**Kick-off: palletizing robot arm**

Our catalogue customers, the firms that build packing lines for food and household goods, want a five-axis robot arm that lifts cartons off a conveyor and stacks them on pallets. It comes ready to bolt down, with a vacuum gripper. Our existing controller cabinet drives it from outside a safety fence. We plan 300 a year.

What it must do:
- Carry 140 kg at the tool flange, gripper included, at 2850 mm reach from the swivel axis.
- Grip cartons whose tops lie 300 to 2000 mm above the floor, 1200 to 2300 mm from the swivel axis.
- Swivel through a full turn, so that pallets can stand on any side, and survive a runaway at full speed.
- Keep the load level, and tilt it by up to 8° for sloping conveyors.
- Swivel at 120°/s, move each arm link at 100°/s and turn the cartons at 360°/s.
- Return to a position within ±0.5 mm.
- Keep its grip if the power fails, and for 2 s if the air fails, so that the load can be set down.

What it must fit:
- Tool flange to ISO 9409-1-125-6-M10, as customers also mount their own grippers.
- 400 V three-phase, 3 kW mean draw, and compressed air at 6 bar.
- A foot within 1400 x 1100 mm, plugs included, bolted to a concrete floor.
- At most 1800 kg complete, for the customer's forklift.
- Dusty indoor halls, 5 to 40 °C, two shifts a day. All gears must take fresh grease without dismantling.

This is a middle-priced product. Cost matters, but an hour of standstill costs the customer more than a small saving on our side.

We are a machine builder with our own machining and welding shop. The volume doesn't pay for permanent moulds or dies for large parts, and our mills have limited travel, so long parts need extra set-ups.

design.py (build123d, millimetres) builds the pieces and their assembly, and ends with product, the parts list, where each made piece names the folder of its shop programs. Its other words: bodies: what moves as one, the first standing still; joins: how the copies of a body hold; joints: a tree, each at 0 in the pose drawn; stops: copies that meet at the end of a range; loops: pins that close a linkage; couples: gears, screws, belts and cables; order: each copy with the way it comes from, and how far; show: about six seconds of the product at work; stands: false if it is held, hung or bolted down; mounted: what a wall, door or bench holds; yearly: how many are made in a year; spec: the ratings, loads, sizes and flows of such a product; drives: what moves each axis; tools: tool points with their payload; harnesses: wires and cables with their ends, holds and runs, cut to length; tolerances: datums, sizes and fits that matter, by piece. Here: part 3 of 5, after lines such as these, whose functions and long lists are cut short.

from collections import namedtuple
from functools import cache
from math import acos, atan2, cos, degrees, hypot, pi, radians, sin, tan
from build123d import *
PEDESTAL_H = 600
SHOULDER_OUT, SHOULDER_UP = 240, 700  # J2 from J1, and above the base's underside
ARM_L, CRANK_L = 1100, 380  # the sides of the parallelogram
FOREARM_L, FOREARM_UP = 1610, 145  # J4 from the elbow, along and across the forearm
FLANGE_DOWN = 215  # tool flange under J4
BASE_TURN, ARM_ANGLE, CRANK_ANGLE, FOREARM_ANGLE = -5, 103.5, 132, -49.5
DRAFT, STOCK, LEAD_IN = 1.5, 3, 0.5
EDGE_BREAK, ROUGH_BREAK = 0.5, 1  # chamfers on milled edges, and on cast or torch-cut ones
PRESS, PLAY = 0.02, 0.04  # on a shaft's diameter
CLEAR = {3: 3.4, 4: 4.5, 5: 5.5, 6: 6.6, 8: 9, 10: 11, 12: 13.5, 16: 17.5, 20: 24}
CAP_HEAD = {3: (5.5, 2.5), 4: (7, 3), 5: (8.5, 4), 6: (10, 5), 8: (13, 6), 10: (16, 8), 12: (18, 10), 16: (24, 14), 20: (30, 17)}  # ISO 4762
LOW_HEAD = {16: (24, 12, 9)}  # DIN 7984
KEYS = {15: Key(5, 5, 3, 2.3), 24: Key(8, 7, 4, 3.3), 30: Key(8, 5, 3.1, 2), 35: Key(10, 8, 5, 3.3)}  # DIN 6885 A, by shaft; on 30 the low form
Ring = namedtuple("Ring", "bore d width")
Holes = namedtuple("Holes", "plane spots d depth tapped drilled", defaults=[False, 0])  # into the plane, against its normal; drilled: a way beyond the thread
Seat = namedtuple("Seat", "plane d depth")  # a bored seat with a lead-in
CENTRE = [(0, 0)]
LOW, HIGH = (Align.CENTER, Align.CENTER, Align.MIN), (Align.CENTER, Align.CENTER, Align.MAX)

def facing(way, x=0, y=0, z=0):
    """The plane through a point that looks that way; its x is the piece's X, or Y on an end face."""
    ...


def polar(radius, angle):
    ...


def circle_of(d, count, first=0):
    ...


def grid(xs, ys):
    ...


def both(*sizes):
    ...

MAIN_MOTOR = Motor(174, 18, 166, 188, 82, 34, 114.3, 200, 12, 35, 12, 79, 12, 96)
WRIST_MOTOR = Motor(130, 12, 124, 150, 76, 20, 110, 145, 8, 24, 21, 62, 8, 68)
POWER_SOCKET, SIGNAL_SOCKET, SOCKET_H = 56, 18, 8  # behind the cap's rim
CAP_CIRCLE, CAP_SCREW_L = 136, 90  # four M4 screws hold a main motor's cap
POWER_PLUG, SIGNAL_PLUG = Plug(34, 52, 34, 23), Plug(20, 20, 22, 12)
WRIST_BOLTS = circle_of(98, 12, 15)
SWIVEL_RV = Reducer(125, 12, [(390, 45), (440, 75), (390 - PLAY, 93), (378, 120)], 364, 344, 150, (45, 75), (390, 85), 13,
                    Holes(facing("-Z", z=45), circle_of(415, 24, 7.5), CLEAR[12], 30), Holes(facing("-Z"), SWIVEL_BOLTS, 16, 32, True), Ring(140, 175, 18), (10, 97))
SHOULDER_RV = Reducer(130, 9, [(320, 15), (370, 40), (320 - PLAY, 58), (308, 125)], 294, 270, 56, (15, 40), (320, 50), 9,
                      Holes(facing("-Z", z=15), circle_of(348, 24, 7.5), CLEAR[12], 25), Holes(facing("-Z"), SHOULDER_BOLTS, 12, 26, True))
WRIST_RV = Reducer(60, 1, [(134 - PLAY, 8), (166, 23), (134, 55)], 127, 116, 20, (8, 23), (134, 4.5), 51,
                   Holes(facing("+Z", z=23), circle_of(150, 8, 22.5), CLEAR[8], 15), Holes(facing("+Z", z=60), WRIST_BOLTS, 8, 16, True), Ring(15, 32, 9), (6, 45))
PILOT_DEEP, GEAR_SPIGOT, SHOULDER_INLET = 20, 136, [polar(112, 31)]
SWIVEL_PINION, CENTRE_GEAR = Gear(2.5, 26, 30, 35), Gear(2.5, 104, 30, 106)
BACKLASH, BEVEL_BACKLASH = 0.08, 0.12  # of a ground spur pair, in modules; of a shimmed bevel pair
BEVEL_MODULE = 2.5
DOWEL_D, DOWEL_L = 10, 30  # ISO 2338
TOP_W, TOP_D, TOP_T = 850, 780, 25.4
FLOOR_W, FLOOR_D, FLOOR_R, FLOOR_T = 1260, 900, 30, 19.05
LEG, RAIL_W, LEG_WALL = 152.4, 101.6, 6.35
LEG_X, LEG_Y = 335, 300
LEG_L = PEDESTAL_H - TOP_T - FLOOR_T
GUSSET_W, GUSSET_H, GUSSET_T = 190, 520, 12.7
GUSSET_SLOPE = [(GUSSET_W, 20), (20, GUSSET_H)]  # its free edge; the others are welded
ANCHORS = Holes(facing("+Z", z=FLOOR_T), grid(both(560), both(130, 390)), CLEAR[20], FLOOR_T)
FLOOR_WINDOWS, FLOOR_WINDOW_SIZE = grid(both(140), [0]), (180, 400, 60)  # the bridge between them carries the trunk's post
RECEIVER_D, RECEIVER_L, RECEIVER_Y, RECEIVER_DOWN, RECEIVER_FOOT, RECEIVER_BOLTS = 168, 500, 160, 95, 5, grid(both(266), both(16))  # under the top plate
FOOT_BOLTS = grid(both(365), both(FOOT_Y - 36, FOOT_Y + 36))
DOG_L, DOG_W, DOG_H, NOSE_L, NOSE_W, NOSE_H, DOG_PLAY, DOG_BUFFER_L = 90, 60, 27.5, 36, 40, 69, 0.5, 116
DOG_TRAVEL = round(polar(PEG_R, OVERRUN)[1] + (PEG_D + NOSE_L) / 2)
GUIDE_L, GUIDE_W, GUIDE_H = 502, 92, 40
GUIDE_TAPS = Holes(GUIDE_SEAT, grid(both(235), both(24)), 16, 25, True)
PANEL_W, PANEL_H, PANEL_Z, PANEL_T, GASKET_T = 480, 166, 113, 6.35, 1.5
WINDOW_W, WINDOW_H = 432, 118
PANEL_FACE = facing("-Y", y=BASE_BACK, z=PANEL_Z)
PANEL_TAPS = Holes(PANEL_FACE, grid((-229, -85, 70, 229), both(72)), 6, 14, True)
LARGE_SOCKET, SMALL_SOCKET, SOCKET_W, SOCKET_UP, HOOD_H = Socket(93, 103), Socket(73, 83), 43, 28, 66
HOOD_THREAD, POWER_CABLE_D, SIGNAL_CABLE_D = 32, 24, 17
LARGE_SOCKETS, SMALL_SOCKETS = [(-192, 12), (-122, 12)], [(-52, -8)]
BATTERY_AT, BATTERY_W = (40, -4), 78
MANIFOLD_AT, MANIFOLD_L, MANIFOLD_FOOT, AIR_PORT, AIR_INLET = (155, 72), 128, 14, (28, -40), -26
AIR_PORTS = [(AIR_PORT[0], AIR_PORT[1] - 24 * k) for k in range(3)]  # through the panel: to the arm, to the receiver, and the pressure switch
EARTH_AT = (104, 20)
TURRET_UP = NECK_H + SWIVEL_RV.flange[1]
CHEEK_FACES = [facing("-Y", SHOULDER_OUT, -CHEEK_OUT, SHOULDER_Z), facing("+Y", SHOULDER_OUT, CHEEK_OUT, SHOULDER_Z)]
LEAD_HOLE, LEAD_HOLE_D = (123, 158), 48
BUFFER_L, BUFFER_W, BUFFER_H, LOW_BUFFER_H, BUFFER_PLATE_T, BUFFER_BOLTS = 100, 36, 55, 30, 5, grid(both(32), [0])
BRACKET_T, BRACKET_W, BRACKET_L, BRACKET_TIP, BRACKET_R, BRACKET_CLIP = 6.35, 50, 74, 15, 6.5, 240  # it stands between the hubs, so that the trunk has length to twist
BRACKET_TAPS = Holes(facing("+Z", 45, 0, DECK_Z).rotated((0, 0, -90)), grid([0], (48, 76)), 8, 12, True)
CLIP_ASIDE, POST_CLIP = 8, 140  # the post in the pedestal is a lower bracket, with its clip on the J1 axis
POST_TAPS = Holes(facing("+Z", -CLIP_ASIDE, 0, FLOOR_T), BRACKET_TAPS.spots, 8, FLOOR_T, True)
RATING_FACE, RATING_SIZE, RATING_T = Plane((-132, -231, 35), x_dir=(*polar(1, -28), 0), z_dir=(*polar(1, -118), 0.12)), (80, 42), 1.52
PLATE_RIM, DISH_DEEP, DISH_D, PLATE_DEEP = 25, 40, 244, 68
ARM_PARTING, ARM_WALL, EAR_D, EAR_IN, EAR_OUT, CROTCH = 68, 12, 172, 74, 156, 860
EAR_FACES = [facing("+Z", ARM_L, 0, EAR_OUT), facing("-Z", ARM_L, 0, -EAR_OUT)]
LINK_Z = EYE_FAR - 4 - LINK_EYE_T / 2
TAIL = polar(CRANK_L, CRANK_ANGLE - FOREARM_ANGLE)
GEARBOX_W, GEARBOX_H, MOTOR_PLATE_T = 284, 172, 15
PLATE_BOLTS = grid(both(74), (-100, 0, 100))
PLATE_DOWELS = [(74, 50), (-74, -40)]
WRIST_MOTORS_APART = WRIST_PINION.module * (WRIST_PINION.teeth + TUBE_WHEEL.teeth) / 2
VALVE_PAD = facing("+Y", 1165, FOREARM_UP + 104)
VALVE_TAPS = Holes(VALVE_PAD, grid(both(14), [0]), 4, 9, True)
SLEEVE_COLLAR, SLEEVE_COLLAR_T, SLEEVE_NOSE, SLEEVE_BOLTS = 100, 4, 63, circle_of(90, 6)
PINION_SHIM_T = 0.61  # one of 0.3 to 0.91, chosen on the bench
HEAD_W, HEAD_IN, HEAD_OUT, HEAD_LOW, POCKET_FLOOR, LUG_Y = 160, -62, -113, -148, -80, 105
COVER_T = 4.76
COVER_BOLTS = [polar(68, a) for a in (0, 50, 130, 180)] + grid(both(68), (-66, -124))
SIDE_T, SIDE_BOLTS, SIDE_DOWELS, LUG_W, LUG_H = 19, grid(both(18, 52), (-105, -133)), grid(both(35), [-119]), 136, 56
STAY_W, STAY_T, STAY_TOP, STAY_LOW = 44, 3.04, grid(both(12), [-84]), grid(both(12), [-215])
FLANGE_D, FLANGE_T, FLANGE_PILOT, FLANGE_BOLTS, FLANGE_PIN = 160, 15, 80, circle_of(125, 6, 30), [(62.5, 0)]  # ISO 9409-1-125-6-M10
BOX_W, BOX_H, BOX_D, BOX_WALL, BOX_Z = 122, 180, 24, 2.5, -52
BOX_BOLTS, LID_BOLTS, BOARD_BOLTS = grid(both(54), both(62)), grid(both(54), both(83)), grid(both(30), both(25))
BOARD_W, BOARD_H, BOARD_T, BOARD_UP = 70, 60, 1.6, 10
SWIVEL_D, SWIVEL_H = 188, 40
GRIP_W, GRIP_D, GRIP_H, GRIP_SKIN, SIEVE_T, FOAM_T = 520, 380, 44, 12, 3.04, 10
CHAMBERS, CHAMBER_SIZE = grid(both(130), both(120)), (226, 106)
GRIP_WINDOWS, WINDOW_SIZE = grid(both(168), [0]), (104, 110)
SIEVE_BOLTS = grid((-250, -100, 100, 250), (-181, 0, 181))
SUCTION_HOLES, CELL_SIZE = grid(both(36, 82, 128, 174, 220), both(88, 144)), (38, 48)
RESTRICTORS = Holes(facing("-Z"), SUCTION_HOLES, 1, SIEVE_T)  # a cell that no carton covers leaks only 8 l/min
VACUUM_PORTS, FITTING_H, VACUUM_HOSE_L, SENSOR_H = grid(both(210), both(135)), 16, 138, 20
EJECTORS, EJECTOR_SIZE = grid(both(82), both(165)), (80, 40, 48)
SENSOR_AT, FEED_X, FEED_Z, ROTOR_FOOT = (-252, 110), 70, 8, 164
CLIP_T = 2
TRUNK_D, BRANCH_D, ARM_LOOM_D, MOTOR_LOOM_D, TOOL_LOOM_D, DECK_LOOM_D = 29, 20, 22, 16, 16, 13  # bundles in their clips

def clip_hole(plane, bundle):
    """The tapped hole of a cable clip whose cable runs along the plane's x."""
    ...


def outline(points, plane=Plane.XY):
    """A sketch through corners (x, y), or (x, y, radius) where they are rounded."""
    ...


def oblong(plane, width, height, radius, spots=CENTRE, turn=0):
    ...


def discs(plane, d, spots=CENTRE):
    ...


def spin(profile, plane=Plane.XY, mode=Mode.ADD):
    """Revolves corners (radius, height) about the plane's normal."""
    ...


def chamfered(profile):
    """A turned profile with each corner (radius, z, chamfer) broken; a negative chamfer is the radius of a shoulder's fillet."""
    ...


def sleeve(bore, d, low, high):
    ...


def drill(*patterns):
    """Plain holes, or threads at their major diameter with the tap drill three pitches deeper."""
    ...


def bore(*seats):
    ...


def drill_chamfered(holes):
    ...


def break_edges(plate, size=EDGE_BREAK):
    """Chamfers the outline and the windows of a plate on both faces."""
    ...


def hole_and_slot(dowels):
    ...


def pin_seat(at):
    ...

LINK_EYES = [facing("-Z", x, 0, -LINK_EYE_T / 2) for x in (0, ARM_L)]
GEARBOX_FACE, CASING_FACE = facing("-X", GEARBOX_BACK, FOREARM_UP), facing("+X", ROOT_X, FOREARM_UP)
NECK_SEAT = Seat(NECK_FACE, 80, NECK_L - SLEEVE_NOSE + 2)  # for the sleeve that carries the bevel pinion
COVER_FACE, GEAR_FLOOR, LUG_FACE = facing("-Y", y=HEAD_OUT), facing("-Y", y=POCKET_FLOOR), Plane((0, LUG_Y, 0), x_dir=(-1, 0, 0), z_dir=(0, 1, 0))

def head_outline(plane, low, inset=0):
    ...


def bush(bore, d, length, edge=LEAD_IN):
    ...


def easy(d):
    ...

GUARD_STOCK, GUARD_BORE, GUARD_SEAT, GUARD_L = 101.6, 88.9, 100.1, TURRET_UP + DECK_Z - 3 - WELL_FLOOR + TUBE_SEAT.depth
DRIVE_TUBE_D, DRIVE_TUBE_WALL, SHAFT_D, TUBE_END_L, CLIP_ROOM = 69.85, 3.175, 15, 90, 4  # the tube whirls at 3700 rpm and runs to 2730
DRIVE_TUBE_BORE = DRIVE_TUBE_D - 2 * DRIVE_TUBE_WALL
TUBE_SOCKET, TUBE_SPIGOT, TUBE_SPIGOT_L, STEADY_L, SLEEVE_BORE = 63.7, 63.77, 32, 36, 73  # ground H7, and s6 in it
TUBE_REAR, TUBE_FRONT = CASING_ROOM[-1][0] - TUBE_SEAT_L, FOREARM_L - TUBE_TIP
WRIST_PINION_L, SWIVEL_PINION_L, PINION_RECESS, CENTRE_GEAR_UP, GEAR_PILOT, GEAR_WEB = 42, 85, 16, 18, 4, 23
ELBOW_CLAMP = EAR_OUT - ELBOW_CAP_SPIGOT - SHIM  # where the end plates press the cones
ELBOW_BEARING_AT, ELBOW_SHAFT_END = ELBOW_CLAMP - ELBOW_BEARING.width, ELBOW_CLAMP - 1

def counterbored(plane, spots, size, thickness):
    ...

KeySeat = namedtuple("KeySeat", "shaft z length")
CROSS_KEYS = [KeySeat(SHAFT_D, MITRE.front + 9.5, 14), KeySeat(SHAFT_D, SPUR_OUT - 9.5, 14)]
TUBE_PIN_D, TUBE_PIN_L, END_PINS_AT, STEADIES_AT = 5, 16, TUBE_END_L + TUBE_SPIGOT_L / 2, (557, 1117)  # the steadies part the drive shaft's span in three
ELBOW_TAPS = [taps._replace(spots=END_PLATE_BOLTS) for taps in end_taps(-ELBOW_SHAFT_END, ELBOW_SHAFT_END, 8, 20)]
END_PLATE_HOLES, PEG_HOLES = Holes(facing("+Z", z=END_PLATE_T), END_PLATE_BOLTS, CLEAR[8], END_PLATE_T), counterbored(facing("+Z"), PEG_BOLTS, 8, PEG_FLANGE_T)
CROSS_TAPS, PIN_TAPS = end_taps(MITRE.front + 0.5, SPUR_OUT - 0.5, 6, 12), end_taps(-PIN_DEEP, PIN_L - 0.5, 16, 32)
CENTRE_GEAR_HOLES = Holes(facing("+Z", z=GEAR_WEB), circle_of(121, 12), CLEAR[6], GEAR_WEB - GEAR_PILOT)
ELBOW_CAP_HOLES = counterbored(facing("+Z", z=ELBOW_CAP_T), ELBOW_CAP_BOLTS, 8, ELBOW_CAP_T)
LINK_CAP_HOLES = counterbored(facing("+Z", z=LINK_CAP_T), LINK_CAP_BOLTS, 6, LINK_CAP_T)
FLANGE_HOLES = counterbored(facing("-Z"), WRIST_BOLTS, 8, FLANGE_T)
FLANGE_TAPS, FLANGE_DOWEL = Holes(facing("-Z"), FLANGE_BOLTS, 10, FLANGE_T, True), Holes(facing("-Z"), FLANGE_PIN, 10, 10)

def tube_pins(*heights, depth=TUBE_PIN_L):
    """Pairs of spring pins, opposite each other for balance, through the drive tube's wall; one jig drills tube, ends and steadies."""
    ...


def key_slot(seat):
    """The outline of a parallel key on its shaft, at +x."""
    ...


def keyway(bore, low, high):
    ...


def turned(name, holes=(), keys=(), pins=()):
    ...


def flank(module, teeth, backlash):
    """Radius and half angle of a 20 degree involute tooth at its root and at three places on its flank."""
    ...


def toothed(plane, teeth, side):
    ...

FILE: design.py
def make_end_plate():
    """Clamps a cone, and through it the casing, on the elbow shaft."""
    return turned("end plate", [END_PLATE_HOLES])


def make_pin_washer():
    """Clamps both cones on a link pin."""
    return turned("pin washer")


def make_stop_peg():
    return turned("stop peg", PEG_HOLES)


def make_elbow_spacer():
    return turned("elbow spacer")


def make_elbow_cap():
    return turned("elbow cap", ELBOW_CAP_HOLES)


def make_link_pin():
    return turned("link pin", PIN_TAPS)


def make_link_spacer():
    return turned("link spacer")


def make_link_cap():
    return turned("link cap", LINK_CAP_HOLES)


def make_tool_flange():
    return turned("tool flange", [*FLANGE_HOLES, FLANGE_TAPS, FLANGE_DOWEL])


# ================================================================ sawn pieces
DRIVE_TUBE_L = TUBE_FRONT - TUBE_REAR - 2 * TUBE_END_L
TUBE_SOCKETS = [Holes(end, CENTRE, TUBE_SOCKET, TUBE_SPIGOT_L + 3) for end in (facing("-Z"), facing("+Z", z=DRIVE_TUBE_L))]
DRIVE_TUBE_PINS = tube_pins(TUBE_SPIGOT_L / 2, *[z + STEADY_L / 2 - TUBE_END_L for z in STEADIES_AT], DRIVE_TUBE_L - TUBE_SPIGOT_L / 2, depth=DRIVE_TUBE_WALL + 1)
BOX_TUBES = {"leg": (LEG, LEG, LEG_L), "long rail": (RAIL_W, LEG, 2 * LEG_X - LEG), "short rail": (RAIL_W, LEG, 2 * LEG_Y - LEG)}


def make_drive_tube():
    with BuildPart() as tube:
        spin(sleeve(DRIVE_TUBE_BORE, DRIVE_TUBE_D, 0, DRIVE_TUBE_L))
        drill(*TUBE_SOCKETS, *DRIVE_TUBE_PINS)
    return tube.part


def box_tube(width, height, length):
    with BuildPart() as tube:
        with BuildSketch():
            RectangleRounded(width, height, 2 * LEG_WALL)
            RectangleRounded(width - 2 * LEG_WALL, height - 2 * LEG_WALL, LEG_WALL, mode=Mode.SUBTRACT)
        extrude(amount=length)
    return tube.part


def make_leg():
    return box_tube(*BOX_TUBES["leg"])


def make_long_rail():
    return box_tube(*BOX_TUBES["long rail"])


def make_short_rail():
    return box_tube(*BOX_TUBES["short rail"])


# ================================================================ plates and sheet
def shifted(spots, *centres):
    return [(x + u, y + v) for u, v in centres for x, y in spots]


def socket_screws(socket):
    return grid(both(16), both(socket.screws / 2))


PANEL_TOP = facing("+Z", z=PANEL_T)
PANEL_HOLES = Holes(PANEL_TOP, PANEL_TAPS.spots, CLEAR[6], PANEL_T)
BATTERY_BOLTS, MANIFOLD_BOLTS = grid(both(43), both(43)), grid(both(54), [0])
SOCKET_TAPS = Holes(PANEL_TOP, shifted(socket_screws(LARGE_SOCKET), *LARGE_SOCKETS) + shifted(socket_screws(SMALL_SOCKET), *SMALL_SOCKETS) + shifted(BATTERY_BOLTS, BATTERY_AT), 4, PANEL_T, True)
MANIFOLD_TAPS, EARTH_TAP = Holes(PANEL_TOP, shifted(MANIFOLD_BOLTS, MANIFOLD_AT), 6, PANEL_T, True), Holes(PANEL_TOP, [EARTH_AT], 6, PANEL_T, True)
TOP_TAPS = Holes(facing("+Z", z=TOP_T), FOOT_BOLTS, 20, TOP_T, True)
RECEIVER_TAPS = Holes(TOP_TAPS.plane, shifted(RECEIVER_BOLTS, (0, RECEIVER_Y)), 8, TOP_T, True)
BOX_TAPS = Holes(facing("+Z", z=COVER_T), shifted(BOX_BOLTS, (0, BOX_Z)), 4, COVER_T, True)
BRACKET_Y = TRUNK_D / 2 + CLIP_T
BRACKET_FACE, POST_FACE = (Plane((CLIP_ASIDE, BRACKET_Y, z), x_dir=(0, 0, 1), z_dir=(0, -1, 0)) for z in (BRACKET_CLIP, POST_CLIP))

BRANCH_FACE = Plane((4, BRACKET_Y + BRACKET_T, 125), x_dir=(0, 0, -1), z_dir=(0, 1, 0))
BRACKET_CLIP_TAPS, POST_CLIP_TAPS = [clip_hole(BRACKET_FACE, TRUNK_D), clip_hole(BRANCH_FACE, BRANCH_D)], [clip_hole(POST_FACE, TRUNK_D)]


def floor_plate_blank():
    with BuildSketch() as blank:
        RectangleRounded(FLOOR_W, FLOOR_D, FLOOR_R)
        with Locations(*FLOOR_WINDOWS):
            RectangleRounded(*FLOOR_WINDOW_SIZE, mode=Mode.SUBTRACT)
    return blank.sketch


def make_floor_plate():
    with BuildPart() as plate:
        extrude(floor_plate_blank(), FLOOR_T)
        break_edges(plate, ROUGH_BREAK)
        drill_chamfered(ANCHORS)
        drill(POST_TAPS)
    return plate.part


def top_plate_blank():
    with BuildSketch() as blank:
        RectangleRounded(TOP_W, TOP_D, 10)
        Circle(190, mode=Mode.SUBTRACT)
    return blank.sketch


def make_top_plate():
    with BuildPart() as plate:
        extrude(top_plate_blank(), TOP_T)
        break_edges(plate, ROUGH_BREAK)
        drill(TOP_TAPS, RECEIVER_TAPS)
    return plate.part


def gusset_blank():
    return outline([(15, 0), (GUSSET_W, 0), *GUSSET_SLOPE, (0, GUSSET_H), (0, 15)])


def make_gusset():
    with BuildPart() as gusset:
        extrude(gusset_blank(), GUSSET_T)
        slope = gusset.faces().filter_by(lambda face: min(face.normal_at().X, face.normal_at().Y) > 0.1)
        chamfer(slope.edges().filter_by(Plane.XY), EDGE_BREAK)
    return gusset.part


def panel_blank():
    with BuildSketch() as blank:
        RectangleRounded(PANEL_W, PANEL_H, 8)
        for socket, places in ((LARGE_SOCKET, LARGE_SOCKETS), (SMALL_SOCKET, SMALL_SOCKETS)):
            with Locations(*places):
                RectangleRounded(36, socket.length - 10, 2, mode=Mode.SUBTRACT)
        with Locations(BATTERY_AT):
            RectangleRounded(BATTERY_W + 1, BATTERY_W + 1, 12, mode=Mode.SUBTRACT)
        with Locations(*shifted(AIR_PORTS[1:2], MANIFOLD_AT)):
            SlotCenterToCenter(AIR_PORTS[0][1] - AIR_PORTS[2][1], 20, rotation=90, mode=Mode.SUBTRACT)
    return blank.sketch


def make_connector_panel():
    with BuildPart() as panel:
        extrude(panel_blank(), PANEL_T)
        break_edges(panel)
        drill(PANEL_HOLES, SOCKET_TAPS, MANIFOLD_TAPS, EARTH_TAP)
    return panel.part


def make_panel_gasket():
    with BuildPart() as gasket:
        with BuildSketch():
            RectangleRounded(PANEL_W, PANEL_H, 8)
            RectangleRounded(WINDOW_W, WINDOW_H, 12, mode=Mode.SUBTRACT)
            with Locations(*PANEL_TAPS.spots):
                Circle(CLEAR[6] / 2, mode=Mode.SUBTRACT)
        extrude(amount=GASKET_T)
    return gasket.part


def angle_bracket(clip_taps):
    y, t, height = BRACKET_Y, BRACKET_T, clip_taps[0].plane.origin.Z + BRACKET_TIP
    with BuildPart() as bracket:
        extrude(outline([(y, 0, BRACKET_R + t), (y + BRACKET_L, 0), (y + BRACKET_L, t), (y + t, t, BRACKET_R), (y + t, height), (y, height)], Plane.YZ), BRACKET_W / 2, both=True)
        drill(Holes(facing("+Z", z=t), BRACKET_TAPS.spots, CLEAR[8], t), *clip_taps)
    return bracket.part


def make_harness_bracket():
    return angle_bracket(BRACKET_CLIP_TAPS)


def make_trunk_post():
    return angle_bracket(POST_CLIP_TAPS)


def wrist_cover_blank():
    with BuildSketch() as blank:
        add(head_outline(Plane.XY, HEAD_LOW + 1, 1))
        with Locations(*COVER_BOLTS):
            Circle(CLEAR[6] / 2, mode=Mode.SUBTRACT)
    return blank.sketch


def make_wrist_cover():
    """Bedded on liquid gasket."""
    with BuildPart() as cover:
        extrude(wrist_cover_blank(), COVER_T)
        drill(BOX_TAPS)
    return cover.part


def make_pinion_shim():
    """Sets the bevel pinion's mesh. The neck sleeve centres it under its collar, and it passes over the pinion."""
    with BuildPart() as shim:
        extrude(discs(Plane.XY, SLEEVE_COLLAR), PINION_SHIM_T)
        drill(Holes(facing("-Z"), CENTRE, NECK_SEAT.d + 0.4, PINION_SHIM_T), Holes(facing("-Z"), SLEEVE_BOLTS, CLEAR[4], PINION_SHIM_T))
    return shim.part


def make_rating_plate():
    with BuildPart() as plate:
        extrude(oblong(Plane.XY, *RATING_SIZE, 3), RATING_T)
    return plate.part


def make_swivel_stay():
    top, low = STAY_TOP[0][1] + 10, STAY_LOW[0][1] - 10
    with BuildPart() as stay:
        extrude(oblong(Plane.XY, STAY_W, top - low, 5, [(0, (top + low) / 2)]), STAY_T)
        drill(Holes(facing("+Z", z=STAY_T), STAY_TOP + STAY_LOW, 7, STAY_T))
    return stay.part


# ================================================================ milled and printed pieces
MOTOR_PLATE_TOP = facing("+Z", z=MOTOR_PLATE_T)
WRIST_MOTOR_SEATS = [Seat(facing("+Z", 0, y, MOTOR_PLATE_T), WRIST_MOTOR.pilot, MOTOR_PLATE_T + 0.5) for y in both(WRIST_MOTORS_APART)]
WRIST_MOTOR_TAPS = Holes(MOTOR_PLATE_TOP, shifted(circle_of(WRIST_MOTOR.circle, 4, 45), *grid([0], both(WRIST_MOTORS_APART))), 8, MOTOR_PLATE_T, True)
MOTOR_PLATE_HOLES, MOTOR_PLATE_DOWELS = Holes(MOTOR_PLATE_TOP, PLATE_BOLTS, CLEAR[8], MOTOR_PLATE_T), Holes(MOTOR_PLATE_TOP, PLATE_DOWELS, 6, MOTOR_PLATE_T)
SIDE_TOP = facing("+Z", z=SIDE_T)
SIDE_PILOT = Seat(facing("-Z"), WRIST_RV.carrier, 3)
SIDE_HOLES = counterbored(SIDE_TOP, WRIST_BOLTS, 8, SIDE_T) + counterbored(SIDE_TOP, SIDE_BOLTS, 10, SIDE_T)
SIDE_DOWEL_HOLES = Holes(SIDE_TOP, SIDE_DOWELS, DOWEL_D, SIDE_T)
HOSE_D, WRAPPED_HOSE_D, VACUUM_HOSE_D, SIDE_CLIP = 12, 14, 8, facing("+Z", -8, 0, SIDE_T).rotated((0, 0, -90))
SIDE_TAPS = [Holes(SIDE_TOP, STAY_TOP, 6, 11, True), clip_hole(SIDE_CLIP, WRAPPED_HOSE_D)]
SIDE_GREASE = Holes(SIDE_TOP, [polar(18, -60)], 8, SIDE_T - SIDE_PILOT.depth, True)  # J4's inlet, into the recess of the reducer's carrier
GRIP_UNDER = facing("-Z", z=-GRIP_H)
GRIP_HOLES = [Holes(GRIP_UNDER, FLANGE_BOLTS, 17.5, GRIP_H - 16), Holes(GRIP_UNDER.offset(16 - GRIP_H), FLANGE_BOLTS, CLEAR[10], 16)]
EJECTOR_BOLTS, SENSOR_BOLTS = grid(both(33), [0]), grid([0], both(13))
SIEVE_TAPS, PORT_TAPS = Holes(GRIP_UNDER, SIEVE_BOLTS, 6, 11, True), Holes(facing("+Z"), VACUUM_PORTS, 12, GRIP_SKIN, True)
EJECTOR_TAPS = Holes(facing("+Z"), shifted(EJECTOR_BOLTS, *EJECTORS) + shifted(SENSOR_BOLTS, SENSOR_AT), 4, 7.5, True)


def motor_plate_outline():
    return oblong(MOTOR_PLATE_TOP, GEARBOX_H - 4, GEARBOX_W, 24)


def make_motor_plate():
    with BuildPart() as plate:
        extrude(motor_plate_outline(), -MOTOR_PLATE_T)
        hole_and_slot(MOTOR_PLATE_DOWELS)
        bore(*WRIST_MOTOR_SEATS)
        drill(WRIST_MOTOR_TAPS, MOTOR_PLATE_HOLES)
    return plate.part


def side_plate_outline():
    return head_outline(SIDE_TOP, HEAD_LOW + 2, 9)


def make_side_plate():
    with BuildPart() as plate:
        extrude(side_plate_outline(), -SIDE_T)
        bore(SIDE_PILOT)
        drill(*SIDE_HOLES, SIDE_DOWEL_HOLES, *SIDE_TAPS, SIDE_GREASE)
    return plate.part


GUIDE_TOP, NOSE_TOP = facing("+Z", z=GUIDE_H), facing("+Z", z=NOSE_H)
GUIDE_HOLES = counterbored(GUIDE_TOP, GUIDE_TAPS.spots, 16, GUIDE_H)
GUIDE_END = DOG_L / 2 + DOG_TRAVEL + DOG_BUFFER_L


def guide_sketches():
    """Outline, the channel for the dog and its buffers, and the slot for its nose."""
    return (oblong(facing("-Z"), GUIDE_L, GUIDE_W, 10), oblong(facing("-Z"), 2 * GUIDE_END, DOG_W + 2 * DOG_PLAY, 10),
            oblong(facing("-Z", z=DOG_H + DOG_PLAY), NOSE_L + 2 * DOG_TRAVEL + 1.6 * DOG_BUFFER_L, NOSE_W + 4 * DOG_PLAY, 10))


def make_stop_guide():
    outside, channel, slot = guide_sketches()
    with BuildPart() as guide:
        extrude(outside, -GUIDE_H)
        extrude(channel, -DOG_H - DOG_PLAY, mode=Mode.SUBTRACT)
        extrude(slot, -GUIDE_H, mode=Mode.SUBTRACT)
        break_edges(guide)
        drill_chamfered(GUIDE_HOLES[0])
        drill(GUIDE_HOLES[1])
    return guide.part


def dog_sketches():
    return oblong(facing("+Z", z=DOG_H), DOG_L, DOG_W, 6), oblong(NOSE_TOP, NOSE_L, NOSE_W, 3)


def make_stop_dog():
    foot, nose = dog_sketches()
    with BuildPart() as dog:
        extrude(foot, -DOG_H)
        extrude(nose, DOG_H - NOSE_H)
    return dog.part


def make_gripper_body():
    with BuildPart() as body:
        extrude(oblong(GRIP_UNDER, GRIP_W, GRIP_D, 8), -GRIP_H)
        extrude(oblong(GRIP_UNDER, *WINDOW_SIZE, 12, GRIP_WINDOWS), -GRIP_H, mode=Mode.SUBTRACT)
        break_edges(body)
        extrude(oblong(GRIP_UNDER, *CHAMBER_SIZE, 12, CHAMBERS), GRIP_SKIN - GRIP_H, mode=Mode.SUBTRACT)
        drill(*GRIP_HOLES, SIEVE_TAPS, PORT_TAPS, EJECTOR_TAPS)
    return body.part


def sole_outline():
    with BuildSketch() as sole:
        RectangleRounded(GRIP_W, GRIP_D, 8)
        with Locations(*GRIP_WINDOWS):
            RectangleRounded(*WINDOW_SIZE, 12, mode=Mode.SUBTRACT)
    return sole.sketch


def gripper_sole(thickness, screw_d):
    with BuildPart() as sole:
        with BuildSketch():
            add(sole_outline())
            for places, d in ((SIEVE_BOLTS, screw_d), (FLANGE_BOLTS, 18)):
                with Locations(*places):
                    Circle(d / 2, mode=Mode.SUBTRACT)
        extrude(amount=thickness)
    return sole.part


def make_suction_plate():
    """Bedded on liquid gasket, which parts the four chambers."""
    with BuildPart() as plate:
        extrude(sole_outline(), SIEVE_T)
        break_edges(plate)
        add(gripper_sole(SIEVE_T, CLEAR[6]), mode=Mode.INTERSECT)
        drill(RESTRICTORS)
    return plate.part


def make_foam_pad():
    with BuildPart() as pad:
        add(gripper_sole(FOAM_T, 11))
        extrude(oblong(Plane.XY, *CELL_SIZE, 6, SUCTION_HOLES), FOAM_T, mode=Mode.SUBTRACT)
    return pad.part


BOX_GLANDS = [facing("+Y", -14, BOX_H / 2, 12.5), facing("-Y", 0, -BOX_H / 2, 12.5)]
GLAND_NUT_T, BOX_FOOT = 3, 4
BOARD_PILOTS, LID_PILOTS = Holes(facing("+Z", z=BOARD_UP), BOARD_BOLTS, 2.2, 8.5), Holes(facing("+Z", z=BOX_D - BOX_WALL), LID_BOLTS, 2.2, 9)


def make_tool_box():
    rim = BOX_D - BOX_WALL
    with BuildPart() as box:
        extrude(oblong(Plane.XY, BOX_W, BOX_H, 10), rim)
        extrude(oblong(Plane.XY.offset(BOX_FOOT), BOX_W - 2 * BOX_WALL, BOX_H - 2 * BOX_WALL, 10 - BOX_WALL), rim, mode=Mode.SUBTRACT)
        extrude(discs(Plane.XY, 10, LID_BOLTS), rim)
        extrude(discs(Plane.XY, 7, BOARD_BOLTS), BOARD_UP)
        drill(*[Holes(gland, CENTRE, 12.5, BOX_WALL) for gland in BOX_GLANDS])
        drill(BOARD_PILOTS, LID_PILOTS, Holes(facing("+Z", z=BOX_FOOT), BOX_BOLTS, CLEAR[4], BOX_FOOT))
    return box.part


def make_tool_box_lid():
    with BuildPart() as lid:
        extrude(oblong(Plane.XY, BOX_W, BOX_H, 10), BOX_WALL)
        chamfer(lid.edges().group_by(Axis.Z)[-1], 1)
        drill(Holes(facing("+Z", z=BOX_WALL), LID_BOLTS, CLEAR[3], BOX_WALL))
    return lid.part


def make_tool_board():
    with BuildPart() as board:
        Box(BOARD_W, BOARD_H, BOARD_T, align=LOW)
        drill(Holes(facing("+Z", z=BOARD_T), BOARD_BOLTS, 3.2, BOARD_T))
    return board.part


# ================================================================ bought: fasteners, bearings and seals
def revolved(profile):
    with BuildPart() as piece:
        spin(profile)
    return piece.part


def regular(plane, flats, sides):
    with BuildSketch(plane) as sketch:
        RegularPolygon(flats / 2, sides, major_radius=False, rotation=180 / sides)
    return sketch.sketch


@cache
def make_screw(standard, d, length):
    with BuildPart() as screw:
        if standard in ("ISO4762", "DIN7984"):
            head, key, height = (*CAP_HEAD[d], d) if standard == "ISO4762" else LOW_HEAD[d]
            spin(chamfered([(0, -length), (d / 2, -length, 0.5), (d / 2, 0), (head / 2, 0), (head / 2, height, d / 12), (0, height)]))
            extrude(regular(Plane.XY.offset(height), key, 6), -0.55 * height, mode=Mode.SUBTRACT)
        elif standard == "ISO7380":
            spin([(0, -length), (d / 2, -length), (d / 2, 0), (0.875 * d, 0), (0.875 * d, 0.1 * d), (0.65 * d, 0.38 * d), (0.38 * d, 0.55 * d), (0, 0.55 * d)])
            extrude(regular(Plane.XY.offset(0.55 * d), 0.65 * d, 6), -0.35 * d, mode=Mode.SUBTRACT)
        else:
            spin([(0, -length), (0.3, -length), (d / 2, 2.3 - length), (d / 2, 0), (0.95 * d, 0), (0.95 * d, 0.83 * d, 1), (0, 0.83 * d)])
    return screw.part


def make_washer(bore, d, thickness):
    return revolved(sleeve(bore, d, 0, thickness))


def make_circlip(clip):
    edge = clip.groove + 2 * clip.rim * (1 if clip.groove < clip.seat else -1)
    with BuildPart() as ring:
        revolve(outline(sleeve(*sorted((clip.groove, edge)), 0, clip.t), Plane.XZ.rotated((0, 0, 195))), Axis.Z, 330)
    return ring.part


def make_dowel(d, length):
    return revolved(chamfered([(0, 0), (d / 2, 0, d / 10), (d / 2, length, d / 10), (0, length)]))


def make_key(seat):
    key = KEYS[seat.shaft]
    with BuildPart() as piece:
        with BuildSketch(facing("+X", seat.shaft / 2 - key.sunk)):
            SlotOverall(seat.length, key.width, rotation=90)
        extrude(amount=key.height)
    return piece.part


def make_ball_bearing(size):
    """Inner ring with the balls' track, and outer ring."""
    inside, outside, w = size.bore / 2, size.d / 2, size.width
    middle, ball = (inside + outside) / 2, 0.28 * (outside - inside)
    with BuildPart() as inner:
        spin(sleeve(size.bore, 2 * middle - 1.2 * ball, 0, w))
        with Locations((0, 0, w / 2)):
            Torus(middle, ball)
    with BuildPart() as outer:
        spin(sleeve(2 * middle + 1.2 * ball, size.d, 0, w))
        with Locations((0, 0, w / 2)):
            Torus(middle, ball + 0.08, mode=Mode.SUBTRACT)
    return inner.part, outer.part


def make_needle_cup(size):
    return make_washer(size.bore + PLAY, size.d, size.width)


def make_taper_bearing(size):
    """Cone with its rollers (large end at z = 0), and cup."""
    inside, outside, w = size.bore / 2, size.d / 2, size.width
    h = outside - inside
    cone = [(inside, 0, 1), (inside + 0.45 * h, 0), (inside + 0.45 * h, 0.2 * w), (inside + 0.85 * h - 0.06, 0.25 * w), (inside + 0.63 * h - 0.06, 0.9 * w),
            (inside + 0.3 * h, 0.85 * w), (inside + 0.3 * h, w), (inside, w, 1)]
    cup = [(inside + 0.85 * h, 0.25 * w), (outside, 0.25 * w), (outside, w), (inside + 0.63 * h, w), (inside + 0.63 * h, 0.9 * w)]
    return revolved(chamfered(cone)), revolved(cup)


def make_lip_seal(size):
    """Drawn free: the shaft spreads its lip."""
    inside, outside, w = size.bore / 2, size.d / 2, size.width
    lip = (outside - inside) / 3
    return revolved([(inside + lip / 2, 0), (outside, 0), (outside, w), (outside - lip, w), (outside - lip, w / 4), (inside + 1.3 * lip, w / 4), (inside + lip, 0.9 * w), (inside - 0.4 * lip, 0.7 * w)])


def make_o_ring(bore):
    with BuildPart() as ring:
        Torus(bore / 2 - 0.6, 1)
    return ring.part


def make_grease_nipple():
    with BuildPart() as nipple:
        spin([(1, -6), (4, -6), (4, 3), (2.2, 6), (3.25, 8), (2, 11), (1, 11)])
        extrude(regular(Plane.XY, 10, 6), 3.5)
    return nipple.part


def make_buffer(height):
    """A polyurethane block; it is bonded to its plate."""
    with BuildPart() as block:
        extrude(oblong(Plane.XY.offset(BUFFER_PLATE_T), BUFFER_L, BUFFER_W, 4), height - BUFFER_PLATE_T)
        fillet(block.edges().group_by(Axis.Z)[-1], 3)
        drill(Holes(facing("+Z", z=height), BUFFER_BOLTS, 15, height))
    return block.part


def make_buffer_plate():
    with BuildPart() as plate:
        extrude(oblong(Plane.XY, BUFFER_L, BUFFER_W, 4), BUFFER_PLATE_T)
        drill(Holes(facing("-Z"), BUFFER_BOLTS, CLEAR[8], BUFFER_PLATE_T))
    return plate.part


def make_dog_buffer():
    with BuildPart() as block:
        extrude(oblong(Plane.XY, DOG_BUFFER_L, DOG_W, 10), DOG_H + DOG_PLAY)
    return block.part


def make_clip(bundle):
    """A cushioned P-clip; the cable runs along x."""
    r = bundle / 2 + CLIP_T
    with BuildPart() as clip:
        Box(16, r + 14, CLIP_T, align=(Align.CENTER, Align.MIN, Align.MIN))
        extrude(discs(facing("+X", z=r), 2 * r), 8, both=True)
        extrude(discs(facing("+X", z=r), bundle), 8, both=True, mode=Mode.SUBTRACT)
        drill(Holes(facing("+Z", z=CLIP_T), clip_hole(Plane.XY, bundle).spots, CLEAR[6], CLIP_T))
    return clip.part


def make_tube_bush():
    """It covers the cable tube's upper edge."""
    r = GUARD_BORE / 2
    return revolved([(r - 3, -16, 2), (r, -16), (r, 0), (r + 5, 0), (r + 5, 4, 1), (r - 3, 4, 5)])


def make_grommet():
    r = LEAD_HOLE_D / 2
    return revolved([(7, -22), (r + 0.4, -22), (r - 0.2, 0), (r + 4, 0), (r + 4, 6, 4), (7, 6, 2)])


# ================================================================ bought: servo motors
def motor_stations(m):
    """Along the motor: the stator's two ends, the rear shield, and the journal's diameter."""
    return -0.22 * m.body, -0.78 * m.body, -0.92 * m.body, m.shaft + 5


def make_motor_housing(m):
    front, rear, shield, journal = motor_stations(m)
    with BuildPart() as housing:
        with BuildSketch() as flange:
            Rectangle(m.square, m.square)
            chamfer(flange.vertices(), m.square / 13)
        extrude(amount=-m.flange)
        extrude(regular(Plane.XY, m.flats, 8), -m.body)
        spin(chamfered([(0, 0), (easy(m.pilot), 0), (easy(m.pilot), 5, LEAD_IN), (0, 5)]))
        room, seat = 0.45 * m.flats, journal / 2 + 14
        spin([(0, 5), (journal / 2 + 8, 5), (journal / 2 + 8, -2), (seat, -2), (seat, -14), (room, -14), (room, shield), (seat, shield), (seat, -m.body), (0, -m.body)], mode=Mode.SUBTRACT)
        drill(Holes(Plane.XY, circle_of(m.circle, 4, 45), CLEAR[m.bolt], m.flange))
        if m is MAIN_MOTOR:  # the cap goes on in steps of 45 degrees
            drill(Holes(facing("-Z", z=-m.body), circle_of(CAP_CIRCLE, 8), 4, 10))
    return housing.part


def make_motor_stator(m):
    front, rear, _, _ = motor_stations(m)
    gap, room, coil = m.rotor / 2 + 0.8, 0.45 * m.flats, 0.09 * m.body
    return revolved([(gap, rear), (gap + 3, rear), (gap + 3, rear - coil, 5), (room - 5, rear - coil, 5), (room - 5, rear), (room, rear),
                     (room, front), (room - 5, front), (room - 5, front + coil, 5), (gap + 3, front + coil, 5), (gap + 3, front), (gap, front)])


def make_motor_rotor(m):
    front, rear, _, journal = motor_stations(m)
    key, tail = KEYS[m.shaft], -m.body - m.cap
    with BuildPart() as rotor:
        spin(chamfered([(0, tail), (6, tail), (6, -m.body - 40), (easy(journal), -m.body - 40), (easy(journal), rear), (m.rotor / 2, rear), (m.rotor / 2, front),
                        (easy(journal), front), (easy(journal), m.shoulder), (m.shaft / 2, m.shoulder), (m.shaft / 2, m.shaft_l, 1), (0, m.shaft_l)]))
        extrude(key_slot(KeySeat(m.shaft, m.shaft_l - 20, 32)), key.height - key.sunk - 0.1, both=True)
        drill(Holes(facing("+Z", z=m.shaft_l), CENTRE, m.end_screw, 32))
    return rotor.part


def socket_plane(m, behind):
    return facing("+X", m.flats / 2 + SOCKET_H, 0, -m.body - behind)


CAP_HOLES = Holes(facing("-Z", z=-MAIN_MOTOR.body - MAIN_MOTOR.cap), circle_of(CAP_CIRCLE, 4, 45), CLEAR[4], 6)


def make_motor_cap(m):
    rim = Plane.XY.offset(-m.body)
    with BuildPart() as cap:
        extrude(regular(rim, m.flats, 8), -m.cap)
        fillet(cap.edges().filter_by(Axis.Z), m.flats / 6)
        chamfer(cap.edges().group_by(Axis.Z)[0], 4)
        spin([(0, -m.cap), (44, -m.cap), (41, -m.cap - m.dome, 6), (0, -m.cap - m.dome)], rim)
        for behind, plug in ((POWER_SOCKET, POWER_PLUG), (SIGNAL_SOCKET, SIGNAL_PLUG)):
            extrude(oblong(socket_plane(m, behind), plug.d + 4, plug.d - 2, 3), -SOCKET_H - 1)
            extrude(discs(socket_plane(m, behind), plug.thread), SOCKET_H)
        extrude(regular(rim, m.flats - 8, 8), 6 - m.cap, mode=Mode.SUBTRACT)
        extrude(discs(rim, 74), 4 - m.cap - m.dome, mode=Mode.SUBTRACT)
        if m is MAIN_MOTOR:
            drill(CAP_HOLES)
    return cap.part


def make_motor_hood(m):
    with BuildPart() as hood:
        extrude(regular(Plane.XY.offset(-m.body - m.cap), m.flats - 4, 8), -m.dome - 10)
        fillet(hood.edges().filter_by(Axis.Z), m.flats / 6)
        fillet(hood.edges().group_by(Axis.Z)[0], 5)
        extrude(regular(Plane.XY.offset(-m.body - m.cap), m.flats - 14, 8), -m.dome - 6, mode=Mode.SUBTRACT)
    return hood.part


def make_motor(m):
    """The parts of one servo motor, by name."""
    journal = motor_stations(m)[3]
    return {
        "housing": make_motor_housing(m),
        "stator": make_motor_stator(m),
        "rotor": make_motor_rotor(m),
        "bearing": revolved(chamfered(bush(journal + 0.04, journal + 28, 12, 1))),
        "seal": make_lip_seal(Ring(journal, journal + 16, 7)),
        "brake": revolved(sleeve(journal + 1, 0.72 * m.flats, -m.body - 42, -m.body)),
        "encoder": revolved(sleeve(12.2, 66, -m.body - m.cap - m.dome + 10, -m.body - 42)),
        "cap": make_motor_cap(m),
    }


def make_angled_plug(plug):
    """A keyed right-angle plug with a coupling nut; its cable leaves toward +x."""
    with BuildPart() as piece:
        spin([(0, SOCKET_H + 1), (plug.thread / 2, SOCKET_H + 1), (plug.thread / 2, 0), (plug.d / 2, 0), (plug.d / 2, 10), (plug.d / 2 - 1.5, 10),
              (plug.d / 2 - 1.5, plug.rise + plug.d / 2, plug.d / 3), (0, plug.rise + plug.d / 2)])
        spin([(0, 0), (0.36 * plug.d, 0), (0.36 * plug.d, plug.tail, 2), (0, plug.tail)], facing("+X", z=plug.rise))
    return piece.part


# ================================================================ bought: reducers and bevel gears
def reducer_layout(rv):
    """The crankshafts' places, their gears' diameter, and the carrier's posts."""
    crank = (rv.inside - 6 + rv.sun) / 4
    return circle_of(2 * crank, 3), 2 * crank - rv.sun - 0.6, circle_of(0.78 * rv.carrier, 3, 60), 0.17 * rv.carrier


def make_reducer_case(rv):
    steps, z = [], rv.case_from
    for d, to in rv.case:
        steps += [(d / 2, z), (d / 2, to)]
        z = to
    with BuildPart() as case:
        spin([(rv.inside / 2, rv.case_from), *steps, (rv.inside / 2, z)])
        spin(sleeve(rv.inside - 5, rv.inside, 0.3 * rv.length, 0.7 * rv.length))  # the pin ring, between the main bearings
        spin(sleeve(rv.groove[0] - 3.2, rv.groove[0] + 1, rv.groove[1] - 1.4, rv.groove[1] + 1.4), mode=Mode.SUBTRACT)
        drill(rv.case_holes)
    return case.part


def make_reducer_carrier(rv):
    cranks, _, posts, post_d = reducer_layout(rv)
    with BuildPart() as carrier:
        for low in (0, 0.7 * rv.length):
            spin(chamfered(bush(rv.sun + 3, rv.carrier - PLAY, 0.3 * rv.length)), Plane.XY.offset(low))
        for low, high in ((0.167 * rv.length, 0.18 * rv.length - PLAY), (0.82 * rv.length + PLAY, 0.84 * rv.length)):  # shoulders outside the main bearings
            spin(sleeve(rv.carrier - 1, rv.carrier + 5, low, high))
        extrude(discs(Plane.XY.offset(0.3 * rv.length), post_d, posts), 0.4 * rv.length)
        drill(Holes(facing("+Z", z=0.74 * rv.length), cranks, 0.1 * rv.carrier, 0.48 * rv.length), rv.carrier_holes._replace(tapped=False))
        if rv.ring:
            drill(Holes(facing("-Z"), CENTRE, rv.ring.d, rv.rings_at[0] + rv.ring.width), Holes(facing("+Z", z=rv.length), CENTRE, rv.ring.d, rv.length - rv.rings_at[1]))
        if rv is WRIST_RV:
            drill(Holes(facing("+Z", z=rv.length), CENTRE, 40, 4))
        if rv is SHOULDER_RV:  # the way of the grease
            drill(Holes(facing("-Z"), SHOULDER_INLET, 8, 0.3 * rv.length))
    return carrier.part


def make_reducer_disc(rv):
    cranks, _, posts, post_d = reducer_layout(rv)
    with BuildPart() as disc:
        spin(sleeve(rv.sun + 6, rv.inside - 6, 0, 0.13 * rv.length))
        top = facing("+Z", z=0.13 * rv.length)
        drill(Holes(top, cranks, 0.15 * rv.carrier, rv.length), Holes(top, posts, post_d + 3, rv.length))
    return disc.part


def make_reducer_crank(rv):
    pin, cam, gear = 0.05 * rv.carrier, 0.075 * rv.carrier, reducer_layout(rv)[1] / 2
    half = [(0, 0.26), (pin, 0.26), (pin, 0.31), (cam, 0.31), (cam, 0.45), (gear, 0.45)]
    return revolved([(r, share * rv.length) for r, share in half] + [(r, (1 - share) * rv.length) for r, share in reversed(half)])


INPUT_TOP, STUB_FROM, STUB_TO = -CENTRE_GEAR_UP - GEAR_PILOT, -12, WRIST_RV.rings_at[0]
INPUT_FROM, INPUT_SOCKET, INPUT_WEB, INPUT_END = MAIN_MOTOR.shoulder - PLATE_DEEP + DISH_DEEP, 70, 12, 84
INPUT_SEAT = INPUT_FROM + INPUT_SOCKET + INPUT_WEB
STUB_KEY = CROSS_KEYS[0]._replace(z=(STUB_FROM + STUB_TO) / 2)
INPUT_TAPS = {"J1": Holes(facing("-Z", z=INPUT_TOP), CENTRE_GEAR_HOLES.spots, 6, 14), "wrist": Holes(facing("-Z", z=STUB_FROM), CENTRE, 6, 12)}


def journals(rv):
    """The input's outside from its first bearing, over the sun gear, to the circlip behind the second."""
    seat, first, second, end = rv.ring.bore / 2, rv.rings_at[0] + rv.ring.width, rv.rings_at[1], rv.rings_at[1] + rv.ring.width
    return [(seat, first), (rv.sun / 2, first), (rv.sun / 2, second), (seat, second), (seat, end), (seat + 2, end), (seat + 2, end + 1.5)]


def make_reducer_input(rv):
    with BuildPart() as gear:
        if rv is SWIVEL_RV:
            spin([(CENTRE_GEAR.bore / 2, INPUT_TOP), (easy(GEAR_SPIGOT), INPUT_TOP), (easy(GEAR_SPIGOT), 0), (rv.ring.bore / 2, 0), *journals(rv), (CENTRE_GEAR.bore / 2, journals(rv)[-1][1])])
            drill(INPUT_TAPS["J1"])
        elif rv is SHOULDER_RV:
            spin(sleeve(CLEAR[12], rv.sun, INPUT_FROM, INPUT_END))
            bore(Seat(facing("-Z", z=INPUT_FROM), MAIN_MOTOR.shaft + 0.02, INPUT_SOCKET), Seat(facing("+Z", z=INPUT_END), 20, INPUT_END - INPUT_SEAT))
            keyway(MAIN_MOTOR.shaft, INPUT_FROM, INPUT_FROM + INPUT_SOCKET)
        else:
            spin([(0, STUB_FROM), (SHAFT_D / 2, STUB_FROM), *journals(rv), (0, journals(rv)[-1][1])])
            extrude(key_slot(STUB_KEY), -KEYS[SHAFT_D].sunk - 0.1, mode=Mode.SUBTRACT)
            drill(INPUT_TAPS["wrist"])
    return gear.part


def make_reducer(rv):
    """The parts of one reducer, by name."""
    return {
        "case": make_reducer_case(rv),
        "carrier": make_reducer_carrier(rv),
        "bearing": revolved(chamfered(bush(rv.carrier + 0.1, rv.inside, 0.12 * rv.length, 1))),
        "disc": make_reducer_disc(rv),
        "crank": make_reducer_crank(rv),
        "input": make_reducer_input(rv),
        "seal": make_lip_seal(Ring(rv.carrier, rv.inside, 0.06 * rv.length)),
        "O-ring": make_o_ring(rv.groove[0]),
    }


def make_bevel(gear):
    """A straight bevel gear with its cone's tip at the origin and its hub toward +z."""
    radius, height, m = BEVEL_MODULE * gear.teeth / 2, BEVEL_MODULE * gear.mate / 2, BEVEL_MODULE
    cone = hypot(radius, height)
    across, along, small = height / cone, radius / cone, 1 - gear.face / cone

    def heel(out):
        return radius + out * across, height - out * along

    side = [(heel(r - radius / across), a / across) for r, a in flank(m, gear.teeth / across, BEVEL_BACKLASH)]
    tip, root, rim = heel(m), heel(-1.25 * m), heel(-2.2 * m)
    with BuildPart() as bevel:
        loft([toothed(Plane.XY.offset(z), gear.teeth, [(r * z / h, a) for (r, h), a in side]) for z in (tip[1] * small - 1, gear.back + 1)], ruled=True)
        toe = [(root[0] * small - 1, gear.front), (root[0] * small - 1, root[1] * small + 0.1)] if gear.front > root[1] * small + 0.5 else [(root[0] * small - 0.5, gear.front)]
        spin([(gear.bore / 2, gear.front), *toe, (tip[0] * small, tip[1] * small), tip, rim, (gear.hub / 2, rim[1] + min(10, (gear.back - rim[1]) * 0.6)),
              (gear.hub / 2, gear.back), (gear.bore / 2, gear.back)], mode=Mode.INTERSECT)
        keyway(gear.bore, 0, gear.back)
    return bevel.part


# ================================================================ bought: connectors, air parts and sensor
def make_socket(socket):
    with BuildPart() as piece:
        extrude(oblong(Plane.XY, SOCKET_W, socket.screws + 10, 3), 5)
        extrude(oblong(Plane.XY, SOCKET_W, socket.length, 5), SOCKET_UP)
        extrude(oblong(Plane.XY, 34, socket.length - 12, 2), -16)
        for side, y in grid((-1, 1), both(socket.length / 2 - 20)):  # spring latches over the hood's pegs
            latch = [(0, 8), (4.6, 8), (4.6, SOCKET_UP + 20), (3.4, SOCKET_UP + 20), (2.4, SOCKET_UP + 14), (3.1, SOCKET_UP + 14), (3.1, 14), (0, 14)]
            extrude(outline([(side * (SOCKET_W / 2 + x), z) for x, z in latch], Plane.XZ.offset(y)), 7, both=True)
        extrude(oblong(Plane.XY.offset(SOCKET_UP), 35, socket.length - 10, 3), -12, mode=Mode.SUBTRACT)
        drill(Holes(facing("+Z", z=5), socket_screws(socket), CLEAR[4], 5))
    return piece.part


def hood_gland(socket):
    return facing("-Y", 0, -socket.length / 2 - 34, 44)


def make_hood(socket):
    with BuildPart() as hood:
        half = socket.length / 2
        extrude(outline([(-half, 0), (half, 0), (half, 40, 10), (half - 30, HOOD_H, 10), (-half, HOOD_H, 6)], Plane.YZ), SOCKET_W / 2, both=True)
        fillet(hood.faces().sort_by(Axis.X)[0].edges() + hood.faces().sort_by(Axis.X)[-1].edges(), 3)
        extrude(oblong(Plane.XY, 35, socket.length - 10, 3), -11)
        extrude(oblong(Plane.XY.offset(8), SOCKET_W + 6, 10, 0.5, grid([0], both(half - 20))), 6)
        drill(Holes(hood_gland(socket).offset(-34), CENTRE, HOOD_THREAD, 9))
    return hood.part


def make_gland(thread, flats, height, cable):
    with BuildPart() as gland:
        spin([(0, -8), (thread / 2, -8), (thread / 2, height / 4), (flats / 2 + 0.8, height / 4), (flats / 2 + 0.8, height, flats / 5), (0, height)])
        extrude(regular(Plane.XY, flats, 6), height / 6)
        extrude(discs(Plane.XY, cable), height, both=True, mode=Mode.SUBTRACT)
    return gland.part


def make_gland_nut():
    with BuildPart() as nut:
        extrude(regular(Plane.XY.rotated((0, 0, 30)), 15, 6), -GLAND_NUT_T)
        drill(Holes(Plane.XY, CENTRE, 12, GLAND_NUT_T))
    return nut.part


def make_battery_box():
    with BuildPart() as box:
        extrude(oblong(Plane.XY, 96, 96, 5), 5)
        extrude(oblong(Plane.XY.offset(16), BATTERY_W, BATTERY_W, 12), -72)
        drill(Holes(facing("+Z", z=5), BATTERY_BOLTS, CLEAR[4], 5))
    return box.part

def push_in(plane, hose=HOSE_D, length=14):
    """A push-in air fitting whose mouth lies in the plane."""
    spin([(0, -length - 1), (hose / 2 + 3, -length - 1), (hose / 2 + 3, -3), (hose / 2 + 2, -3), (hose / 2 + 2, 0), (0, 0)], plane)


MANIFOLD_IN, SWITCH_SOCKET = facing("-Y", AIR_INLET, -66, 40), facing("-Z", *AIR_PORTS[2], -36)
MANIFOLD_OUT, MANIFOLD_STORE = (facing("-Z", *port, -20) for port in AIR_PORTS[:2])
RECEIVER_PORT = facing("-Y", 130, -RECEIVER_D / 2 - 16, -RECEIVER_DOWN)


def make_air_manifold():
    with BuildPart() as manifold:
        Box(MANIFOLD_L, 22, 52, align=LOW)
        spin([(0, 0), (17, 0), (17, 50), (14, 52), (14, 96, 10), (0, 96)], facing("-Y", AIR_PORT[0], 0, 22))
        spin([(0, 0), (9, 0), (9, 36, 3), (0, 36)], facing("+Y", AIR_PORT[0], 0, 22))
        push_in(MANIFOLD_IN, 16, 56)
        extrude(oblong(Plane.XY, 28, 76, 12, AIR_PORTS[1:2]), 12)  # it covers the panel's slot
        for port in (MANIFOLD_OUT, MANIFOLD_STORE):
            push_in(port, length=20)
        extrude(discs(SWITCH_SOCKET, 16), SWITCH_SOCKET.origin.Z)
        drill(Holes(facing("+Z", z=52), MANIFOLD_BOLTS, 11, 52 - MANIFOLD_FOOT), Holes(facing("-Z"), MANIFOLD_BOLTS, CLEAR[6], MANIFOLD_FOOT))
    return manifold.part


def make_air_receiver():
    """It hangs by two feet, whose soles lie at z = 0."""
    half, (x, y) = RECEIVER_L / 2, RECEIVER_BOLTS[-1]
    with BuildPart() as receiver:
        spin([(0, -half), (RECEIVER_D / 2, -half, 40), (RECEIVER_D / 2, half, 40), (0, half)], facing("+X", z=-RECEIVER_DOWN))
        extrude(oblong(Plane.XY, 100, 2 * y + 28, 5, grid(both(x - 38), [0])), -RECEIVER_FOOT)
        extrude(oblong(Plane.XY, 60, 2 * y, 5, grid(both(x - 50), [0])), -40)
        extrude(discs(facing("-Z", z=-RECEIVER_DOWN), 18), RECEIVER_D / 2 + 22)  # the drain cock
        push_in(RECEIVER_PORT, length=18)
        drill(Holes(Plane.XY, RECEIVER_BOLTS, CLEAR[8], RECEIVER_FOOT))
    return receiver.part


VALVE_IN, VALVE_OUT, VALVE_COIL = facing("-X", -46, 0, 14), facing("+Z", 0, 0, 44), facing("+X", 56, 0, 34)


def make_valve():
    with BuildPart() as valve:
        Box(64, 27, 30, align=LOW)
        extrude(oblong(facing("+X", 26, 0, 32), 22, 26, 3), 30)
        push_in(VALVE_IN)
        push_in(VALVE_OUT)
        drill(Holes(facing("+Z", z=30), VALVE_TAPS.spots, CLEAR[4], 30), Holes(facing("+Z", z=30), VALVE_TAPS.spots, 8, 26))
    return valve.part


SWIVEL_AIR, SWIVEL_SOCKET = facing("+Z", 36, 132, 26), facing("+Z", 0, -126, -6)
SWIVEL_TAPS = Holes(facing("+Y", y=LUG_Y + SIDE_T), [(x, 0) for x, _ in STAY_LOW], 6, 12)
ROTOR_PORTS = [facing("+Y" if y > 0 else "-Y", x, y, FEED_Z - SWIVEL_H) for x, y in grid(both(FEED_X), both(ROTOR_FOOT / 2 + 12))]
FEED_L = EJECTORS[-1][1] - (EJECTOR_SIZE[1] + ROTOR_FOOT) / 2 - 24
SENSOR_SOCKET = facing("-X", -SWIVEL_D / 2, 36, FEED_Z - SWIVEL_H)
EJECTOR_SOCKETS = [facing("+X" if x > 0 else "-X", x, y, FEED_Z - SWIVEL_H) for x, y in grid(both(SWIVEL_D / 2), both(64))]
EJECTOR_LEAD = facing("-Y", 0, -EJECTOR_SIZE[1] / 2, FEED_Z)
EJECTOR_TEE = [facing(way, z=EJECTOR_SIZE[2] + 8).offset(18) for way in ("-X", "+X")]


def make_swivel_stator():
    with BuildPart() as stator:
        spin(chamfered([(0, -22), (SWIVEL_D / 2, -22, 2), (SWIVEL_D / 2, 41, 4), (0, 41)]))
        out = LUG_Y + SIDE_T
        extrude(outline([(-24, 0), (46, 0), (46, out + 18, 4), (26, out + 18, 4), (26, out), (-24, out)], Plane.XY.offset(-14)), 26)
        extrude(oblong(Plane.XY.offset(-20), 22, 56, 4, [(0, -108)]), 14)
        spin(sleeve(0, FLANGE_D + 0.2, -30, 50), mode=Mode.SUBTRACT)
        spin(sleeve(0, FLANGE_D + 8, -1, 50), mode=Mode.SUBTRACT)
        push_in(SWIVEL_AIR)
        drill(SWIVEL_TAPS)
    return stator.part


def make_swivel_rotor():
    with BuildPart() as rotor:
        spin(chamfered([(0, -SWIVEL_H), (FLANGE_D / 2, -SWIVEL_H), (FLANGE_D / 2, 0), (easy(FLANGE_PILOT), 0), (easy(FLANGE_PILOT), 6, 1), (0, 6)]))
        extrude(oblong(Plane.XY.offset(-SWIVEL_H), SWIVEL_D, ROTOR_FOOT, 10), 2 * FEED_Z)
        for port in ROTOR_PORTS:
            push_in(port, 6, 12)
        extrude(oblong(Plane.XY, 13, 10 + PRESS, 4, FLANGE_PIN), -11, mode=Mode.SUBTRACT)
        drill(Holes(Plane.XY, FLANGE_BOLTS, CLEAR[10], SWIVEL_H))
    return rotor.part


def make_ejector():
    """Fed at the side that looks toward the swivel, where the spare inlet is plugged; it sucks through the tee on top, whose inner mouth is plugged."""
    length, width, height = EJECTOR_SIZE
    with BuildPart() as ejector:
        extrude(oblong(Plane.XY, length, width, 4), 6)
        extrude(oblong(Plane.XY, length - 24, width, 4), height)
        fillet(ejector.edges().group_by(Axis.Z)[-1], 3)
        for x in both(EJECTORS[-1][0] - FEED_X):
            push_in(facing("-Y", x, -width / 2 - 12, FEED_Z), 6, 12)
        extrude(discs(Plane.XY, 12), EJECTOR_TEE[0].origin.Z)
        for mouth in EJECTOR_TEE:
            push_in(mouth, VACUUM_HOSE_D, abs(mouth.origin.X))
        drill(Holes(facing("+Z", z=6), EJECTOR_BOLTS, CLEAR[4], 6))
    return ejector.part


def make_vacuum_fitting():
    with BuildPart() as fitting:
        spin([(0, -8), (6, -8), (6, 0), (7, 0), (7, FITTING_H, 1), (0, FITTING_H)])
        extrude(regular(Plane.XY, 17, 6), 8)
        extrude(discs(Plane.XY, 5), 30, both=True, mode=Mode.SUBTRACT)
    return fitting.part


SENSOR_LEAD = facing("+X", 8, 0, 14)


def make_carton_sensor():
    """It looks down past the gripper's edge."""
    with BuildPart() as sensor:
        extrude(oblong(Plane.XY, 16, 36, 3), 6)
        extrude(oblong(Plane.XY, 34, 16, 3, [(-9, 0)]), SENSOR_H)
        fillet(sensor.edges().group_by(Axis.Z)[-1], 2.5)
        drill(Holes(facing("+Z", z=6), SENSOR_BOLTS, CLEAR[4], 6))
    return sensor.part


# ================================================================ where the links stand
SIDE, FLIP = Rot(90, 0, 0), Rot(180, 0, 0)
FLOOR = Rot(0, 0, BASE_TURN)
BASE = FLOOR * Pos(0, 0, PEDESTAL_H)
TURRET = Pos(0, 0, PEDESTAL_H + TURRET_UP)
SHOULDER = Pos(SHOULDER_OUT, 0, PEDESTAL_H + SHOULDER_UP) * SIDE
ARM, CRANK = SHOULDER * Rot(0, 0, ARM_ANGLE), SHOULDER * Rot(0, 0, CRANK_ANGLE)
LINK = CRANK * Pos(CRANK_L, 0, LINK_Z) * Rot(0, 0, ARM_ANGLE - CRANK_ANGLE)
ELBOW = ARM * Pos(ARM_L, 0, 0) * Rot(0, 0, FOREARM_ANGLE - ARM_ANGLE)
WRIST = ELBOW * Pos(FOREARM_L, FOREARM_UP, 0)
HEAD = Pos(WRIST.position)
TOOL = HEAD * Pos(0, 0, -FLANGE_DOWN) * Rot(0, 0, BASE_TURN)
GRIPPER = TOOL * Pos(0, 0, -SWIVEL_H)
PANEL = BASE * PANEL_FACE.offset(GASKET_T).location
PANEL_OUT = PANEL * Pos(0, 0, PANEL_T)
MOTOR_PLATE, SIDE_PLATE, COVER = ELBOW * GEARBOX_FACE.location, HEAD * LUG_FACE.location, HEAD * COVER_FACE.location
BOX, STATOR, BRACKET = COVER * Pos(0, BOX_Z, COVER_T), HEAD * Pos(0, 0, -FLANGE_DOWN), TURRET * BRACKET_TAPS.plane.location
MANIFOLD, VALVE, SENSOR = PANEL_OUT * Pos(*MANIFOLD_AT), ELBOW * VALVE_PAD.location, GRIPPER * Pos(*SENSOR_AT)
PLATES = [TURRET * face.offset(PLATE_RIM).location for face in CHEEK_FACES]
EARS = [ARM * face.location for face in EAR_FACES]
EAR_MIDDLES = [ear * Pos(0, 0, -EAR_OUT) for ear in EARS]
END_PLATES = [ELBOW * taps.plane.offset(ELBOW_CLAMP - ELBOW_SHAFT_END).location for taps in reversed(ELBOW_TAPS)]
PINS = [CRANK * pin_seat((CRANK_L, 0)).plane.location, ELBOW * pin_seat(TAIL).plane.location]
EYES = [LINK * eye.location for eye in LINK_EYES]
SOCKETS = [PANEL_OUT * Pos(x, y) for x, y in LARGE_SOCKETS + SMALL_SOCKETS]
HOODS = [socket * Pos(0, 0, SOCKET_UP) for socket in SOCKETS]
HOOD_GLANDS = [hood * hood_gland(size).location for hood, size in zip(HOODS, (LARGE_SOCKET, LARGE_SOCKET, SMALL_SOCKET))]
GROMMETS = [TURRET * facing(way, LEAD_HOLE[0], 0, LEAD_HOLE[1]).offset(241).location for way in ("-Y", "+Y")]
EJECTOR_PLACES = [GRIPPER * Pos(x, y) * Rot(0, 0, 180 * (y < 0)) for x, y in EJECTORS]
